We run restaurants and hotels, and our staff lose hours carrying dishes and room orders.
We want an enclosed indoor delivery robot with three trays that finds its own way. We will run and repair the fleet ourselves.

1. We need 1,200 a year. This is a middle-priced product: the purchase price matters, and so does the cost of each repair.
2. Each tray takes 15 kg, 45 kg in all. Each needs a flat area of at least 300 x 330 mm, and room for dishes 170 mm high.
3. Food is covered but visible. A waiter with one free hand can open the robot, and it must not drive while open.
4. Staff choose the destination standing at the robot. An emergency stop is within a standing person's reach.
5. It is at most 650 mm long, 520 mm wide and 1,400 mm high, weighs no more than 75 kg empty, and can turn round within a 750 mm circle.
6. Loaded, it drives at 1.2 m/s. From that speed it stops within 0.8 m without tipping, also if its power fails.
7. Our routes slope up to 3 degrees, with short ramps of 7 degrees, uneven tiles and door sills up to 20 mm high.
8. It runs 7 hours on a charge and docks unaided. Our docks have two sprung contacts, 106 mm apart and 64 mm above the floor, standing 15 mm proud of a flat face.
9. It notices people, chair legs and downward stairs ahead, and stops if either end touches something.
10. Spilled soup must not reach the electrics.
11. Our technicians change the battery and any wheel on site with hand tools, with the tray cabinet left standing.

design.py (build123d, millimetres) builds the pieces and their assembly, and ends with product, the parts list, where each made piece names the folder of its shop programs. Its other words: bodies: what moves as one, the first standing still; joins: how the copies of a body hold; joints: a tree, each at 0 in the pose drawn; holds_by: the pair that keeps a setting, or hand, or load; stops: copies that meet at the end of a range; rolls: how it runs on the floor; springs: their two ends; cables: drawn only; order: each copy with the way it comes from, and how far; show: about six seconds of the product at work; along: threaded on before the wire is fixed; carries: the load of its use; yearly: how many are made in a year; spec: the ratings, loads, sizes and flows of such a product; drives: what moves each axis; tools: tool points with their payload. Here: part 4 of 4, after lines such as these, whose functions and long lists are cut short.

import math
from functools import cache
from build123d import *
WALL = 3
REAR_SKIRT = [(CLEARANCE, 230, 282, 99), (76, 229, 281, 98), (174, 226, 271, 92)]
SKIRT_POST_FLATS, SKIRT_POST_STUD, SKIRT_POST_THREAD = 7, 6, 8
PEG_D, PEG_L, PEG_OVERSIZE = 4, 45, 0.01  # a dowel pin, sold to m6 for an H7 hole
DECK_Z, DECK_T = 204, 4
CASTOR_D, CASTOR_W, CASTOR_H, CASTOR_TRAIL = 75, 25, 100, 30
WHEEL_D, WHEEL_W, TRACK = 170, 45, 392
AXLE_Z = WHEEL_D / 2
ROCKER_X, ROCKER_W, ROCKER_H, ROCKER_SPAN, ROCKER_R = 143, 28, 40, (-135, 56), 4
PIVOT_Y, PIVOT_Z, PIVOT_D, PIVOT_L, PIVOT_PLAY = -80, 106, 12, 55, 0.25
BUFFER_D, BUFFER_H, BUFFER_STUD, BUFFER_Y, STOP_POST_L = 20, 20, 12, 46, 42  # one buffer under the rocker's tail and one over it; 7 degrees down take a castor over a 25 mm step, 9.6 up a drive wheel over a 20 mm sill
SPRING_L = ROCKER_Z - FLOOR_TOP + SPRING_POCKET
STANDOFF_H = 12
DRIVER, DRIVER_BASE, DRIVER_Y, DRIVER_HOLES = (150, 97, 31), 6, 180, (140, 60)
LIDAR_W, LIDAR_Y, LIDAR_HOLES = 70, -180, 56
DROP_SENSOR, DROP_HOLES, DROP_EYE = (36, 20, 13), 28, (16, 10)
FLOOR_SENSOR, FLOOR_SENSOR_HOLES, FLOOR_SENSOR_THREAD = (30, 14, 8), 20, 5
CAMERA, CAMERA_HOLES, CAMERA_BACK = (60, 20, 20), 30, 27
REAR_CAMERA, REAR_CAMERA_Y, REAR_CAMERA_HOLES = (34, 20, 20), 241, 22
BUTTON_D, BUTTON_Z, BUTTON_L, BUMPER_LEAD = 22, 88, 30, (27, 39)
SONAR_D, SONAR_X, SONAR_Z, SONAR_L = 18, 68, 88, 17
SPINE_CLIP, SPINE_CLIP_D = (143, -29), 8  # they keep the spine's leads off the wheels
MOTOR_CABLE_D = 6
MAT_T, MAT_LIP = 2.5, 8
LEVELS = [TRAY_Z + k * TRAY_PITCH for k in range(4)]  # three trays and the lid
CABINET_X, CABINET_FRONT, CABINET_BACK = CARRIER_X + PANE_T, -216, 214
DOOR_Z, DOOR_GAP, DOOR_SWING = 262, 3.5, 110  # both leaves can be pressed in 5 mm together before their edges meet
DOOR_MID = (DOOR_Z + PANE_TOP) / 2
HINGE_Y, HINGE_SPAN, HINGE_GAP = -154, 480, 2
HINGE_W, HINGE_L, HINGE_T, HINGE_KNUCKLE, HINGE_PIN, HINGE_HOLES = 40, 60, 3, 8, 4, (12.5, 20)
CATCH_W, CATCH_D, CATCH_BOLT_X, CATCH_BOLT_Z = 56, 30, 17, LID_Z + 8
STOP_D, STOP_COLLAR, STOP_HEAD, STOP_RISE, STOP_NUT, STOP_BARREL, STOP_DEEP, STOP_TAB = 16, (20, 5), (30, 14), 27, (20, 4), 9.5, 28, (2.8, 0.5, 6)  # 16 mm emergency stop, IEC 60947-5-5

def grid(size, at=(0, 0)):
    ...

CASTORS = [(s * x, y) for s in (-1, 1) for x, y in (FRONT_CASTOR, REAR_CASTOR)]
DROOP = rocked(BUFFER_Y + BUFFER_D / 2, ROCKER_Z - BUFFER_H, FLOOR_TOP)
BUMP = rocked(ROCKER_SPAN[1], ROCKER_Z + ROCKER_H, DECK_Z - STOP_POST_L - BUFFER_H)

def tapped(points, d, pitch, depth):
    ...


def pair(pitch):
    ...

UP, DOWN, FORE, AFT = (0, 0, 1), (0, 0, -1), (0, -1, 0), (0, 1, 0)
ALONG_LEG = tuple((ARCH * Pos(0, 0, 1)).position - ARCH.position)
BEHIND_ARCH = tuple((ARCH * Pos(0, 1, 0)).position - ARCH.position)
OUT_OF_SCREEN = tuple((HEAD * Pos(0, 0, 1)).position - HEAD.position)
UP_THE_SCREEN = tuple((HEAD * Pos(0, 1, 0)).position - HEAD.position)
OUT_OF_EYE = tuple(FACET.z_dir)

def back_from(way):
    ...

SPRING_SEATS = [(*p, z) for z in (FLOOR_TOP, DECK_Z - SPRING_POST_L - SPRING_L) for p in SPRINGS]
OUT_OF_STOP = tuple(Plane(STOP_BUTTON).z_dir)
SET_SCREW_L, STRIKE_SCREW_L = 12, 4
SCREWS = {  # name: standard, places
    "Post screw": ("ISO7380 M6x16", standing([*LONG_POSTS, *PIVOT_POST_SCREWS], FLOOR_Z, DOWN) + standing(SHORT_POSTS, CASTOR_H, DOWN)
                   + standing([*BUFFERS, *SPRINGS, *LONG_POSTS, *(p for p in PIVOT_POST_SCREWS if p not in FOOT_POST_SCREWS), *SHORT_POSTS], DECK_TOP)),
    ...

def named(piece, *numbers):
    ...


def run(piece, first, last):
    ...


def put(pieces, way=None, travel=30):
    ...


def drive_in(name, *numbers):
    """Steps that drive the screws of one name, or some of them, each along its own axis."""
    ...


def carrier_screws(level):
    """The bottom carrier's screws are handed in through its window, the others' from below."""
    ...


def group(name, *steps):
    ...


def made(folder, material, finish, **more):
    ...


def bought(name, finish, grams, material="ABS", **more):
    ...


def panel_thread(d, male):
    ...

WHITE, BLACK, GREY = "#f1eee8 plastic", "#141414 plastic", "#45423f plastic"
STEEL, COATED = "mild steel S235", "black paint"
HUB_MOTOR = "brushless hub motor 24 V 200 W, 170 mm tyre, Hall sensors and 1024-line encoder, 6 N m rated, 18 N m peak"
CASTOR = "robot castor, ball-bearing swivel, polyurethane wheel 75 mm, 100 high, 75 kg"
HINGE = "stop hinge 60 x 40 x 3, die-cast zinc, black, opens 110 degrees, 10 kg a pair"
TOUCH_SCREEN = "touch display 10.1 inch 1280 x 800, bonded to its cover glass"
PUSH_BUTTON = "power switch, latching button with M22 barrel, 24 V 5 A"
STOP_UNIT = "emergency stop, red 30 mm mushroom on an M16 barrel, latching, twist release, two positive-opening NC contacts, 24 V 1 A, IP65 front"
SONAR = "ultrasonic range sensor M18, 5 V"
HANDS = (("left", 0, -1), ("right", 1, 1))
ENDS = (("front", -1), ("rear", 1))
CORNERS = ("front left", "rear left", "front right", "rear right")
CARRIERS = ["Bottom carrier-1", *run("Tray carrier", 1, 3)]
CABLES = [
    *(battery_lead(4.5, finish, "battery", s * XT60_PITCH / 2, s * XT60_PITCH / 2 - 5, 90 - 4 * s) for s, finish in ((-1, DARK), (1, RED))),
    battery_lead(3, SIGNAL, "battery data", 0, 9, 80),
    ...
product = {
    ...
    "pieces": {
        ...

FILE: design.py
        "Battery clamp": made("battery_clamp", STEEL, "zinc steel"),
        "Power board": made("power_board", "FR4", "green plastic"),
        "Camera bracket": made("camera_bracket", "steel DC01", "zinc steel"),
        "Sensor bracket": made("sensor_bracket", "steel DC01", "zinc steel"),
        "Panel bracket": made("panel_bracket", "steel DC01", "zinc steel"),
        "Service panel": made("service_panel", "acetal (POM)", GREY),
        "Charging contact": made("charging_contact", "brass C260", "nickel"),
        "Front skirt": made("front_skirt", "ABS", GREY),
        "Rear skirt": made("rear_skirt", "ABS", GREY),
        "Front cover": made("front_cover", "ABS", "#383532 plastic"),
        "Front window": made("front_window", "acrylic", "#1c0c0c plastic"),
        "Band": made("band", "ABS", WHITE),
        "Rear window": made("rear_window", "acrylic", "#6a6a6a plastic"),
        "Rear top": made("rear_top", "ABS", BLACK),
        "Service lid": made("service_lid", "aluminium 5052-H32", COATED),
        "Spine tube": made("spine_tube", STEEL, COATED),
        "Spine foot": made("spine_foot", STEEL, COATED),
        "Tray lug": made("tray_lug", STEEL, COATED),
        "Crown tab": made("crown_tab", STEEL, COATED),
        "Head bracket": made("head_bracket", STEEL, COATED),
        "Leg liner": made("leg_liner", "ABS", "#242220 plastic"),
        "Left leg cover": made("left_leg_cover", "ABS", WHITE),
        "Right leg cover": made("right_leg_cover", "ABS", WHITE),
        "Crown": made("crown", "ABS", WHITE),
        "Front crown liner": made("front_crown_liner", "ABS", "#242220 plastic"),
        "Rear crown liner": made("rear_crown_liner", "ABS", "#242220 plastic"),
        "Bottom carrier": made("bottom_carrier", "steel DC01", COATED),
        "Tray carrier": made("tray_carrier", "steel DC01", COATED),
        "Carrier shim": made("carrier_shim", "steel DC01", "zinc steel"),
        "Tray": made("tray", "ABS", "#242220 plastic"),
        "Tray mat": made("tray_mat", "silicone", "#dc1e10 rubber"),
        "Front lid": made("front_lid", "ABS", "#1e1b18 plastic"),
        "Rear lid": made("rear_lid", "ABS", BLACK),
        "Side pane": made("side_pane", "acrylic", "clear"),
        "Back pane": made("back_pane", "acrylic", "clear"),
        "Door": made("door", "acrylic", "clear"),
        "Door strike": made("door_strike", "stainless steel 430", "stainless steel"),
        "Hinge plate": made("hinge_plate", STEEL, COATED),
        "Head shell": made("head_shell", "ABS", "#55514b plastic"),
        "Bezel": made("bezel", "ABS", "#d9d7d2 plastic"),
        "Head back": made("head_back", "ABS", WHITE),
        "Port cover": made("port_cover", "silicone", "#d9d7d2 rubber"),
        "Motor stator": bought(HUB_MOTOR, "steel", 1650, "steel C45"),
        "Motor bearing": bought(HUB_MOTOR, "steel", 45, "bearing steel 100Cr6"),
        "Motor encoder": bought(HUB_MOTOR, "#1d5c34 plastic", 8, "FR4"),
        "Motor rotor": bought(HUB_MOTOR, "black paint", 1300, "aluminium A380"),
        "Tyre": bought(HUB_MOTOR, "black rubber", 400, "rubber"),
        "Castor plate": bought(CASTOR, "zinc steel", 153, "zinc steel"),
        "Castor fork": bought(CASTOR, "zinc steel", 194, "zinc steel"),
        "Castor wheel": bought(CASTOR, "grey", 87, "TPU"),  # a polyurethane tread on a nylon body
        "Bush": bought("flanged sintered bush 12 x 18 x 12, flange 24 x 3", "bronze", 15, "sintered bronze SINT-A50, oil-soaked"),
        "Pivot pin": bought("hardened and ground pin 12 f6 x 55", "steel", 48, "bearing steel 100Cr6"),
        "Buffer": bought("rubber buffer 20 x 20, one stud M6 x 12", "black rubber", 14, "rubber", threads=[{"male": True, "d": 6, "pitch": 1, "from": [0, 0, 0], "to": [0, 0, -BUFFER_STUD]}]),
        "Battery": bought("lithium battery pack 24 V 42 Ah, 7S12P 18650 of 3.5 Ah, with protection board, thermistor and SMBus gauge", "#2462b8 plastic", 4950, "PVC"),
        "Navigation computer": bought("navigation computer board 12 V 10 W, with six-axis inertial unit", "#1d5c34 plastic", 160, "FR4"),
        "Wheel driver": bought("two-channel hub servo driver 24 V, 15 A rated and 30 A peak a channel, CAN, quick-stop input", "black paint", 430, "aluminium 6063-T6",
                               threads=tapped(grid(DRIVER_HOLES), 4, 0.7, DRIVER_BASE)),
        "Lidar": bought("lidar 360 degrees, 40 m, 5 V 2 W", BLACK, 190, threads=tapped(grid((LIDAR_HOLES, LIDAR_HOLES)), 3, 0.5, 7)),
        "Drop sensor": bought("time-of-flight range sensor 5 V, 4 degree beam, switching output", BLACK, 12, threads=tapped(pair(DROP_HOLES), 3, 0.5, 7)),
        "Floor sensor": bought("time-of-flight range sensor, 8 x 8 zones over 45 degrees, 4 m, 60 Hz, CAN, 5 V", BLACK, 5, threads=tapped(pair(FLOOR_SENSOR_HOLES), 3, 0.5, FLOOR_SENSOR_THREAD)),
        "Depth camera": bought("time-of-flight depth camera, USB 5 V 3 W", BLACK, 45, threads=tapped(pair(CAMERA_HOLES), 3, 0.5, 7)),
        "Rear camera": bought("wide-angle camera 2 MP 145 degrees, USB 5 V", BLACK, 22, threads=tapped(pair(REAR_CAMERA_HOLES), 3, 0.5, 7)),
        "Power button": bought(PUSH_BUTTON, "stainless steel", 34, "stainless steel 304", threads=panel_thread(BUTTON_D, True)),
        "Stop button": bought(STOP_UNIT, "black plastic", 5, "PA6", threads=[{"male": True, "d": STOP_D, "pitch": 1, "from": [0, 0, 0], "to": [0, 0, -STOP_BARREL]}]),
        "Stop mushroom": bought(STOP_UNIT, "red plastic", 6, "PA6"),
        "Stop contacts": bought(STOP_UNIT, "grey plastic", 5, "PA6"),
        "Stop nut": bought(STOP_UNIT, "grey plastic", 1.5, "PA6", threads=tapped([(0, 0)], STOP_D, 1, STOP_NUT[1])),
        "Button nut": bought("panel nut M22 x 1", "nickel", 5, "brass C360", threads=panel_thread(BUTTON_D, False)),
        "Sonar": bought(SONAR, BLACK, 10, threads=panel_thread(SONAR_D, True)),
        "Sonar nut": bought("panel nut M18 x 1", BLACK, 1, "PA6", threads=panel_thread(SONAR_D, False)),
        "Grommet": bought("open cable grommet, 16 mm hole, 4 mm plate", "black rubber", 1.5, "rubber"),
        "Spine grommet": bought("open cable grommet, 16 mm hole, 3 mm plate", "black rubber", 1.4, "rubber"),
        **{f"{name.title()} bumper strip": bought("self-adhesive rubber contact strip 12 x 4, normally open, with 8k2 end resistor", "black rubber", 35, "rubber EPDM") for name, end in ENDS},
        "Light bar": bought("flexible LED light bar, blue, 5 V 3 W", "#2f7bff plastic", 22, "PVC"),
        "Door catch": bought("double push-to-open magnetic catch for glass doors, 2 x 10 N, with two reed switches in series", BLACK, 35, threads=tapped(pair(2 * CATCH_BOLT_X), 3, 0.5, 8)),
        "Hinge fixed leaf": bought(HINGE, "black paint", 36, "zinc"),
        "Hinge moving leaf": bought(HINGE, "black paint", 25, "zinc"),
        "Cover glass": bought(TOUCH_SCREEN, "#08080a plastic", 115, "glass"),
        "Display": bought(TOUCH_SCREEN, "#1565d8 plastic", 330, "glass"),
        "Main board": bought("six-core computer board 12 V 8 W, with 4G, Wi-Fi and audio amplifier", "#1d5c34 plastic", 130, "FR4"),
        "Face camera": bought("camera module 2 MP, USB 5 V", "#8a8f99 plastic", 4, "PC"),
        "Microphones": bought("linear array of four microphones, USB 5 V", "#1d5c34 plastic", 6, "FR4"),
        "Speaker": bought("box speaker 4 ohm 3 W", BLACK, 18),
        "Antenna": bought("self-adhesive film antenna", BLACK, 1, "PET"),
        **{name: bought(f"nylon P-clip {d} mm, 10 wide, M4, black", "black plastic", 0.7, "PA6")
           for name, d in (("Left spine clip", SPINE_CLIP_D), ("Right spine clip", SPINE_CLIP_D), ("Motor cable clip", MOTOR_CABLE_D))},
        "Ring terminal": bought("insulated ring lug for an M4 stud and a 1.5 mm2 core, 19 A", "tin", 0.6, "copper"),
        "Castor nut": bought("self-clinching nut M8", "zinc steel", 3.5, "zinc steel", threads=[{"male": False, "d": 8, "pitch": 1.25, "from": [0, 0, -0.9], "to": [0, 0, 5.5]}]),
        "Skirt post": bought("male-female hexagon standoff M4 x 30 + 6, 7 across flats", "zinc steel", 9, "zinc steel", threads=[
            {"male": male, "d": 4, "pitch": 0.7, "from": [0, 0, z], "to": [0, 0, z - long]} for male, z, long in ((True, 0, SKIRT_POST_STUD), (False, DECK_Z - REAR_SKIRT[-1][0], SKIRT_POST_THREAD))]),
        "Pivot screw": {"bought": f"ISO4026 M6x{SET_SCREW_L}"},
        "Skirt peg": {"bought": f"ISO2338 {PEG_D}x{PEG_L}"},
        "Chassis nut": {"bought": "CLINCH M6"},
        "Panel nut": {"bought": "CLINCH M4"},
        "Tray nut": {"bought": "CLINCH M4"},
        "Pane nut": {"bought": "CLINCH M4"},
        "Standoff": {"bought": f"STANDOFF M3x{STANDOFF_H}"},
        "Contact stud": {"bought": "STUD M4x16"},
        "Contact nut": {"bought": "ISO4032 M4"},
        "Terminal nut": {"bought": "ISO10511 M4"},
        "Clip washer": {"bought": "ISO7089 M4"},
        "Pane washer": {"bought": "NYLON M4"},
        **{name: {"bought": standard} for name, (standard, places) in SCREWS.items()},
    },
    "bodies": {
        "frame": ["Floor plate-1"],
        **{f"{hand} rocker": [*(f"{p}-{k + 1}" for p in ("Rocker", "Castor arm", "Clamp plate", "Buffer", "Motor stator", "Motor encoder")), *(n for p in ("Motor bearing", "Bush") for n in run(p, 2 * k + 1, 2 * k + 2)),
                              *(n for p in ("Clamp screw", "Arm screw") for n in run(p, 4 * k + 1, 4 * k + 4)), f"Castor plate-{2 * k + 1}", *run("Castor screw", 8 * k + 1, 8 * k + 4)] for hand, k, s in HANDS},
        **{f"{hand} wheel": [f"Motor rotor-{k + 1}", f"Tyre-{k + 1}"] for hand, k, s in HANDS},
        **{f"{corner} fork": [f"Castor fork-{k + 1}"] for k, corner in enumerate(CORNERS)},
        **{f"{corner} castor": [f"Castor wheel-{k + 1}"] for k, corner in enumerate(CORNERS)},
        **{f"{hand} door": [f"Door-{k + 1}", f"Door strike-{k + 1}", *(n for p in ("Strike screw", "Hinge moving leaf") for n in run(p, 2 * k + 1, 2 * k + 2)),
                            *run("Hinge screw", 8 * k + 5, 8 * k + 8), *run("Hinge plate", 4 * k + 3, 4 * k + 4)] for hand, k, s in HANDS},
    },
    "joins": [
        *([part, "Spine tube-1", "weld"] for part in (*run("Spine foot", 1, 2), *run("Tray lug", 1, 8), *run("Crown tab", 1, 2), "Head bracket-1")),  # MIG fillets, in a jig
        # Nuts, standoffs and studs are clinched: the sheet flows into a groove under their knurl
        *([nut, sheet, "press"] for sheet, first, last in (("Lidar bridge-1", 1, 2), ("Castor bridge-1", 3, 6), ("Deck-1", 7, 12)) for nut in run("Chassis nut", first, last)),
        *([nut, "Castor bridge-1", "press"] for nut in run("Castor nut", 1, 8)),
        *([nut, "Panel bracket-1", "press"] for nut in run("Panel nut", 1, 2)),
        *([f"Tray nut-{n + 1}", CARRIERS[n // 4], "press"] for n in range(12)),
        *([f"Pane nut-{n + 1}", CARRIERS[n % 4], "press"] for n in range(16)),
        *([standoff, sheet, "press"] for sheet, first, last in (("Floor plate-1", 1, 7), ("Deck-1", 8, 11)) for standoff in run("Standoff", first, last)),
        *([f"Contact stud-{n + 1}", f"Charging contact-{n // 2 + 1}", "press"] for n in range(4)),
        *([f"Skirt peg-{n}", f"Spine foot-{n}", "press"] for n in (1, 2)),
        *([f"Bush-{n + 1}", f"Rocker-{n // 2 + 1}", "press"] for n in range(4)),
        *([f"Grommet-{n + 1}", ("Lidar bridge-1", "Castor bridge-1", "Deck-1")[n // 2], "snap"] for n in range(5)),
        *([copy, "Head shell-1", "press"] for copy in run("Port cover", 1, 2)),
        *([copy, "Spine tube-1", "snap"] for copy in run("Spine grommet", 1, 3)),
        *([f"Tray mat-{n}", f"Tray-{n}", "rests"] for n in (1, 2, 3)), ["Service lid-1", "Rear top-1", "rests"],
        *([f"Door strike-{n}", f"Door-{n}", "glue"] for n in (1, 2)),
        ["Battery pad-1", "Battery clamp-1", "glue"], ["Front window-1", "Front cover-1", "glue"], ["Rear window-1", "Band-1", "glue"],
        ["Front bumper strip-1", "Front skirt-1", "glue"], ["Rear bumper strip-1", "Rear skirt-1", "glue"], ["Light bar-1", "Rear skirt-1", "glue"],  # their own adhesive backs
        *([part, "Bezel-1", "glue"] for part in ("Cover glass-1", "Face camera-1")),  # double-sided tape
        *([part, "Head shell-1", "glue"] for part in ("Microphones-1", *run("Speaker", 1, 2), *run("Antenna", 1, 2))),  # double-sided tape
    ],
    "joints": [
        *({"name": f"{hand} suspension", "type": "hinge", "on": "frame", "moves": f"{hand} rocker", "at": [s * ROCKER_X, PIVOT_Y, PIVOT_Z], "axis": [1, 0, 0], "range": [DROOP, BUMP]} for hand, k, s in HANDS),
        *({"name": f"{hand} wheel", "type": "hinge", "on": f"{hand} rocker", "moves": f"{hand} wheel", "at": [s * TRACK / 2, 0, AXLE_Z], "axis": [1, 0, 0]} for hand, k, s in HANDS),
        *({"name": f"{corner} swivel", "type": "hinge", "on": on, "moves": f"{corner} fork", "at": [*c, CASTOR_H], "axis": UP} for corner, c, on in zip(CORNERS, CASTORS, ("left rocker", "frame", "right rocker", "frame"))),
        *({"name": f"{corner} castor", "type": "hinge", "on": f"{corner} fork", "moves": f"{corner} castor", "at": [x, y + CASTOR_TRAIL, CASTOR_D / 2], "axis": [1, 0, 0]} for corner, (x, y) in zip(CORNERS, CASTORS)),
        *({"name": f"{hand} door", "type": "hinge", "on": "frame", "moves": f"{hand} door", "at": [s * (CABINET_X + HINGE_KNUCKLE / 2), HINGE_Y, DOOR_MID + HINGE_SPAN / 2], "axis": [0, 0, s], "range": [0, DOOR_SWING],
           "holds_by": ["Door catch-1", f"Door strike-{k + 1}"]} for hand, k, s in HANDS),
    ],
    "stops": [
        *({"joint": f"{hand} suspension", "at": DROOP, "between": [f"Buffer-{k + 1}", "Floor plate-1"]} for hand, k, s in HANDS),
        *({"joint": f"{hand} suspension", "at": BUMP, "between": [f"Rocker-{k + 1}", f"Buffer-{k + 3}"]} for hand, k, s in HANDS),
        # The doors have no handles: a leaf pressed 3 mm past this stop frees the catch's plunger, which pushes it ajar
        *({"joint": f"{hand} door", "at": 0, "between": [f"Door strike-{k + 1}", "Door catch-1"]} for hand, k, s in HANDS),
        *({"joint": f"{hand} door", "at": DOOR_SWING, "between": [f"Hinge moving leaf-{2 * k + 2}", f"Hinge fixed leaf-{2 * k + 2}"]} for hand, k, s in HANDS),
    ],
    "springs": [{"copy": f"Rocker spring-{n + 1}", "from": ["frame", [x, y, z + SPRING_L * (n > 1)]], "to": [f"{HANDS[n % 2][0]} rocker", [x, y, z + SPRING_L * (n < 2)]]} for n, (x, y, z) in enumerate(SPRING_SEATS)],
    "drives": [{"joint": f"{hand} wheel", "by": [f"Motor stator-{k + 1}", f"Motor rotor-{k + 1}"], "rated": 6, "peak": 18, "speed": 810, "brake": False} for hand, k, s in HANDS],
    # It travels doors first, the way that lidar and floor sensors look, and backs only to dock or to leave what it has touched:
    # at 0.15 m/s for the first 0.2 m, while the castors swing round, and then at 0.3 m/s. It never backs over a sill.
    "rolls": {"along": FORE, "wheels": [*([f"{hand} wheel", f"Tyre-{k + 1}"] for hand, k, s in HANDS), *([f"{corner} castor", f"Castor wheel-{k + 1}"] for k, corner in enumerate(CORNERS))]},
    "tools": [{"on": f"Tray-{k + 1}", "at": [0, 0, z + WALL + MAT_T], "payload_kg": 15} for k, z in enumerate(LEVELS[:3])],
    "carries": [{"on": [mat], "newtons": 150} for mat in run("Tray mat", 1, 3)],
    # Rails:  24 V, 17 A (30 A for seconds): battery > XT60 > 30 A fuse on the power board, in 4 mm2 cores.
    #         24 V drive, 17 A: that fuse > 30 A relay > XT60 > wheel driver, in 4 mm2 cores. The controller first charges the driver through 10 ohms,
    #         and reads the rail: it closes the relay within 1.5 V of the battery, and will not start if the rail is live while the relay should be open.
    #         29.4 V charge, 8 A: dock > contacts > XT30 > two MOSFETs back to back (0.5 W each) > that fuse, in 1.5 mm2 cores. The controller
    #         senses the dock's voltage, and ends the charge by the pack's current and temperature, which it reads on the battery's data lead.
    #         24 V logic, 2 A: that fuse > 5 A fuse > power button (two-core lead) > diode > the converters. The dock feeds them too, through a 3 A fuse
    #         and a diode of its own, so a robot that is flat or switched off wakes on the dock and charges.
    #         12 V, 2.7 A: 3 A converter on the power board > navigation computer, main board (red lead, left leg), five relay coils, stop loop.
    #         5 V, 1 A: 3 A converter on the power board > light bar, sonars, drop and floor sensors, and 3.3 V, 0.1 A for its controller and CAN port.
    # Motors: each hub motor's three phases, Hall sensors and encoder share one 6 mm cable from its channel of the wheel driver
    #         (15 A rated, 30 A peak) into the hollow shaft. CAN joins driver, power board, computer and floor sensors; only the power board terminates it, with 2 x 120 ohms.
    # Brakes: there is no friction brake. A 1.5 mm2 three-core lead joins each motor's plug to a 23 A socket of the power board, where the resting contacts of
    #         two 16 A relays put a star of 0.22 ohm resistors across the phases. Their coils share one switch with the drive relay's, so the motors are braked
    #         whenever the driver is cut off. From full speed that gives 14 A and a stop in 0.65 m, laden; on a 3 degree ramp the robot creeps at 0.2 m/s.
    # Stop:   a latch holds while the first contacts of both stop buttons, in series, are closed (yellow four-core lead, left leg, and a thinner one
    #         from the head's button to the lid's) and the controller keeps its RUN line high; a reset
    #         or its watchdog drops that line. When the latch falls, the driver's quick-stop input brakes the wheels at 1.2 m/s2 (0.6 m and 1 s from full speed;
    #         0.7 m on a wet floor), and 1.6 s later the relays cut the drive rail and brake the motors, without software.
    #         The buttons' second contacts, in series too, tell the controller. Releasing the button starts nothing until the latch is reset from the screen.
    # Inputs: each bumper strip has a supervised input of its own; the controller stops the run toward it and lets the robot back away.
    #         The catch's switches (grey lead, right leg) close only with both doors shut; the controller lets the wheels turn only then.
    #         The floor sensors look from 6 degrees up to 38 down, and their third row of zones meets the floor from 0.83 m ahead of the front castors outward.
    #         While that row returns no floor, the robot keeps to 0.8 m/s, which stops in 0.35 m; the fourth row begins at 0.56 m.
    #         The drop sensors look straight down, 90 mm ahead of the front castors and 98 behind the rear ones, against a stop of 53 mm from 0.3 m/s
    #         (38 against 17 while the castors swing round). Sonars and drop sensors have a three-core lead each to the controller, which
    #         also switches the light bar. Lidar, depth camera and rear camera are on the computer's USB; Ethernet (right leg) goes to the main board,
    #         which has the leads of display, face camera, microphones, speakers and antennas. There is no fan.
    # Sockets of one kind and size on the power board have one pin-out, so no lead fits where it could do harm.
    # The head's supply and Ethernet end in latching plugs 8 mm across, which pass the spine's grommets.
    "cables": CABLES,  # each ends in a keyed plug or a lug, and each motor's, the doors' and the lid stop's has a second plug on its way; plugs are left undrawn
    "order": [
        put("Floor plate-1"), put(run("Standoff", 1, 7), DOWN, 14), *drive_in("Spring screw", 1, 2), put(run("Rocker spring", 1, 2), UP),
        *(step for hand, k, s in HANDS for step in (
            group(f"{hand} rocker", put(f"Rocker-{k + 1}"), *(put(f"Bush-{2 * k + j + 1}", (way, 0, 0), 12) for side, j, way in HANDS), put(f"Buffer-{k + 1}", DOWN, 15),
                  put(f"Pivot pin-{k + 1}", (s, 0, 0), 60), *(put(f"Pivot post-{2 * k + j + 1}", (way, 0, 0), 15) for side, j, way in HANDS),
                  put(run("Pivot screw", 2 * k + 1, 2 * k + 2), FORE, 16), put(f"Castor arm-{k + 1}", UP), *drive_in("Arm screw", *range(4 * k + 1, 4 * k + 5))),
            put(f"@{hand} rocker", UP))),
        put(run("Long post", 1, 4), UP), *drive_in("Post screw", *range(1, 13)), put(run("Rocker spring", 3, 4), UP),
        group("service panel", put("Service panel-1"),
              *(step for k in (0, 1) for step in (group(f"contact {k + 1}", put(f"Charging contact-{k + 1}"), put(run("Contact stud", 2 * k + 1, 2 * k + 2), AFT, 18)), put(f"@contact {k + 1}", AFT, 18))),
              put(run("Contact nut", 1, 4), FORE, 14), put(run("Ring terminal", 1, 2), FORE, 14), put(run("Terminal nut", 1, 2), FORE, 14),
              put(["Power button-1", *run("Sonar", 1, 2)], AFT, 35), put(["Button nut-1", *run("Sonar nut", 1, 2)], FORE, 30)),
        group("panel bracket", put("Panel bracket-1"), put(run("Panel nut", 1, 2), FORE, 5)),
        put("@panel bracket", UP), *drive_in("Floor screw"), put("@service panel", AFT, 50), *drive_in("Panel screw"),
        group("lidar bridge", put("Lidar bridge-1"), put(run("Chassis nut", 1, 2), UP, 5), put(run("Grommet", 1, 2), AFT, 10),
              put(named("Short post", 1, 3), UP), *drive_in("Post screw", 13, 15), put(["Lidar-1", *run("Drop sensor", 3, 4)], UP), *drive_in("Lidar screw"), *drive_in("Drop sensor screw", 5, 6, 7, 8)),
        put("@lidar bridge", UP, 210),
        group("castor bridge", put("Castor bridge-1"), put(run("Chassis nut", 3, 6) + run("Castor nut", 1, 8), UP, 5), put(run("Grommet", 3, 4), FORE, 10),
              put(named("Short post", 2, 4), UP), *drive_in("Post screw", 14, 16), put(["Wheel driver-1", *run("Drop sensor", 1, 2)], UP), *drive_in("Driver screw"), *drive_in("Drop sensor screw", 1, 2, 3, 4)),

        put("@castor bridge", UP, 210), *drive_in("Bridge screw"),
        put("Power board-1", UP, 170), *drive_in("Board screw", *range(1, 8)),
        group("depth camera", put("Camera bracket-1"), put("Depth camera-1", OUT_OF_EYE), *drive_in("Depth camera screw")),
        *(group(f"{hand} floor sensor", put(f"Sensor bracket-{k + 1}"), put(f"Floor sensor-{k + 1}", DOWN), *drive_in("Floor sensor screw", 2 * k + 1, 2 * k + 2)) for hand, k, s in HANDS),
        group("deck", put("Deck-1"), put(run("Chassis nut", 7, 12), DOWN, 5), put(["Grommet-5", *run("Standoff", 8, 11)], UP, 14), put("Rear camera-1", UP), *drive_in("Rear camera screw"),
              put(["Navigation computer-1", *run("Skirt post", 1, 4)], DOWN), *drive_in("Board screw", *range(8, 12)),
              *(put(f"@{name}", DOWN) for name in ("depth camera", "left floor sensor", "right floor sensor")), *drive_in("Camera bracket screw"),
              put(run("Stop post", 1, 2) + run("Spring post", 1, 2), DOWN), *drive_in("Post screw", *range(17, 21)), put(run("Buffer", 3, 4), DOWN, 15), *drive_in("Spring screw", 3, 4),
              put(["Left spine clip-1", "Right spine clip-1", *run("Motor cable clip", 1, 2)], DOWN), put(run("Clip washer", 1, 4), DOWN), *drive_in("Clip screw")),
        put("@deck", UP, 90), *drive_in("Post screw", *range(21, 35)),
        # Motors and castors go in from below, and are changed that way with every cover on.
        *(put([f"Motor stator-{k + 1}", f"Motor encoder-{k + 1}", *run("Motor bearing", 2 * k + 1, 2 * k + 2), f"Motor rotor-{k + 1}", f"Tyre-{k + 1}"], DOWN, 150) for hand, k, s in HANDS),
        put(run("Clamp plate", 1, 2), DOWN, 90), put(run("Clamp screw", 1, 8), DOWN, 100),
        *(put([f"Castor {part}-{c}" for part in ("plate", "fork", "wheel")], DOWN, 110) for c in range(1, 5)), put(run("Castor screw", 1, 16), DOWN, 110),
        group("spine", put("Spine tube-1"), *(put([f"Spine foot-{k + 1}", *named("Tray lug", *range(k + 1, 9, 2))], (-s, 0, 0)) for hand, k, s in HANDS), put(["Head bracket-1", *run("Crown tab", 1, 2)], ALONG_LEG),
              put(run("Skirt peg", 1, 2), DOWN, 10)),
        put("@spine", ALONG_LEG, 50), *drive_in("Foot screw"),
        put(run("Spine grommet", 1, 2), ALONG_LEG, 160), put("Spine grommet-3", back_from(ALONG_LEG), 10),
        *(put(f"Leg liner-{k + 1}", (-s, 0, 0), 40) for hand, k, s in HANDS),
        {"put": ["Rear top-1"], "path": [[0, 10, 45], [0, 400, 0]]}, *drive_in("Cover screw", 5, 6, 7, 8),
        put("Left leg cover-1", (-1, 0, 0)), put("Right leg cover-1", (1, 0, 0)), *drive_in("Leg screw"),
        put("Front crown liner-1", back_from(BEHIND_ARCH), 60), put("Crown-1", ALONG_LEG, 330), put(run("Crown screw", 1, 2), back_from(ALONG_LEG), 200),
        put("Rear crown liner-1", BEHIND_ARCH, 70), *drive_in("Crown liner screw"),
        group("screen", put("Bezel-1"), put(["Cover glass-1", "Display-1"], OUT_OF_SCREEN), put("Face camera-1", back_from(OUT_OF_SCREEN))),
        group("head", put("Head shell-1"), put(["Main board-1", "Microphones-1", *run("Speaker", 1, 2), *run("Antenna", 1, 2)], OUT_OF_SCREEN, 50), *drive_in("Main board screw"), put("@screen", OUT_OF_SCREEN), *drive_in("Bezel screw")),
        put("@head", OUT_OF_SCREEN, 60), *drive_in("Head screw"),  # its two leads are now plugged in from behind
        group("head back", put("Head back-1"), put(["Stop button-1", "Stop mushroom-1"], OUT_OF_STOP, 15), put("Stop nut-1", back_from(OUT_OF_STOP), 10), put("Stop contacts-1", back_from(OUT_OF_STOP), 10)),
        put("@head back", UP_THE_SCREEN, 290), *drive_in("Head back screw"), *(put(f"Port cover-{k + 1}", (s, 0, 0), 8) for hand, k, s in HANDS),
        *(group(f"carrier {k + 1}", put(CARRIERS[k]), put(run("Tray nut", 4 * k + 1, 4 * k + 4), DOWN, 5), *(put(named("Pane nut", 8 * j + k + 1, 8 * j + k + 5), (-s, 0, 0), 5) for hand, j, s in HANDS)) for k in range(3)),
        put("@carrier 1", FORE, 420), *carrier_screws(0),
        *(step for k in (1, 2) for step in (put(f"@carrier {k + 1}", FORE, 420), *carrier_screws(k))),
        # The battery is changed through the bottom carrier: the lowest mat and tray, the service lid and the clamp come off, and its two plugs are pulled.
        # Four more screws free its box, and the power board lies open below.
        {"put": ["Battery box-1"], "path": [[0, 0, 185], [0, -450, 0]]}, *drive_in("Box screw"), {"put": ["Battery-1"], "path": [[0, 0, 185], [0, -450, 0]]},
        group("battery clamp", put("Battery clamp-1"), put("Battery pad-1", DOWN)), put("@battery clamp", UP, 80), *drive_in("Battery screw"), put("Service lid-1", UP, 40),
        # The base covers go on with the cabinet standing, and come off that way. The front cover's screws lie under the lowest tray.
        group("front skirt", put("Front skirt-1"), put("Front bumper strip-1", FORE, 170)),
        put("@front skirt", FORE, 220), put(run("Front skirt screw", 1, 2), DOWN, 120), put(run("Cover screw", 9, 10), UP, 170),
        group("front cover", put("Front cover-1"), put("Front window-1", back_from(OUT_OF_EYE), 20)),
        put("@front cover", FORE, 220), put(run("Cover screw", 1, 4), UP, 100),
        *(step for k in range(3) for step in (put(f"Tray-{k + 1}", FORE, 420), *drive_in("Tray screw", *range(4 * k + 1, 4 * k + 5)))),
        group("front lid", put("Front lid-1"), put("Door catch-1", DOWN), *drive_in("Catch screw"),
              put(["Stop button-2", "Stop mushroom-2"], UP, 15), put("Stop nut-2", DOWN, 10), put("Stop contacts-2", DOWN, 10)),
        group("lid", put(CARRIERS[3]), *(put(named("Pane nut", 8 * j + 4, 8 * j + 8), (-s, 0, 0), 5) for hand, j, s in HANDS), put("Rear lid-1", UP), put("@front lid", UP), *drive_in("Front lid screw"), *drive_in("Rear lid screw")),
        put("@lid", FORE, 450), *carrier_screws(3),
        {"put": run("Tray mat", 1, 3), "path": [[0, 0, 10], [0, -420, 0]]},
        put("Back pane-1", AFT, 250),
        *(step for hand, k, s in HANDS for step in (
            group(f"{hand} door", put(f"Side pane-{k + 1}"),
                  *(put([f"Hinge fixed leaf-{n}", f"Hinge moving leaf-{n}"], (s, 0, 0), 10) for n in (2 * k + 1, 2 * k + 2)),
                  put(f"Door-{k + 1}", FORE), put(run("Hinge plate", 4 * k + 1, 4 * k + 4), (-s, 0, 0), 8), *drive_in("Hinge screw", *range(8 * k + 1, 8 * k + 9)),
                  put(f"Door strike-{k + 1}", UP, 20), *drive_in("Strike screw", 2 * k + 1, 2 * k + 2)),
            put(f"@{hand} door", FORE, 330), put(run("Pane washer", 8 * k + 1, 8 * k + 8), (s, 0, 0), 5), *drive_in("Pane screw", *range(8 * k + 1, 8 * k + 9)))),
        # Band and rear skirt are screwed from below. With the skirt off, the wheel driver slides out over the service panel.
        group("band", put("Band-1"), put("Rear window-1", FORE, 10)), put("@band", AFT, 400), put(run("Band screw", 1, 4), DOWN, 210),
        group("rear skirt", put("Rear skirt-1"), put("Rear bumper strip-1", AFT, 170), put("Light bar-1", UP, 40)),
        put("@rear skirt", AFT, 420), put(run("Rear skirt screw", 1, 4), DOWN, 180),
    ],
    "show": [
        {"move": {"roll": 500}, "seconds": 1.4},
        {"move": {"left door": 100, "right door": 100}, "seconds": 1.2},
        {"light": True, "seconds": 0.5},
        {"move": {"left door": 0, "right door": 0}, "seconds": 1},
        {"move": {"roll": 400, **{f"{corner} swivel": 180 for corner in CORNERS}}, "seconds": 0.7},
        {"move": {"roll": 0}, "seconds": 1.6},
    ],
    "spec": {"size": [572, 460, 1270], "grams": 66000, "volts": 24, "watts": 100, "run_hours": 7},
}
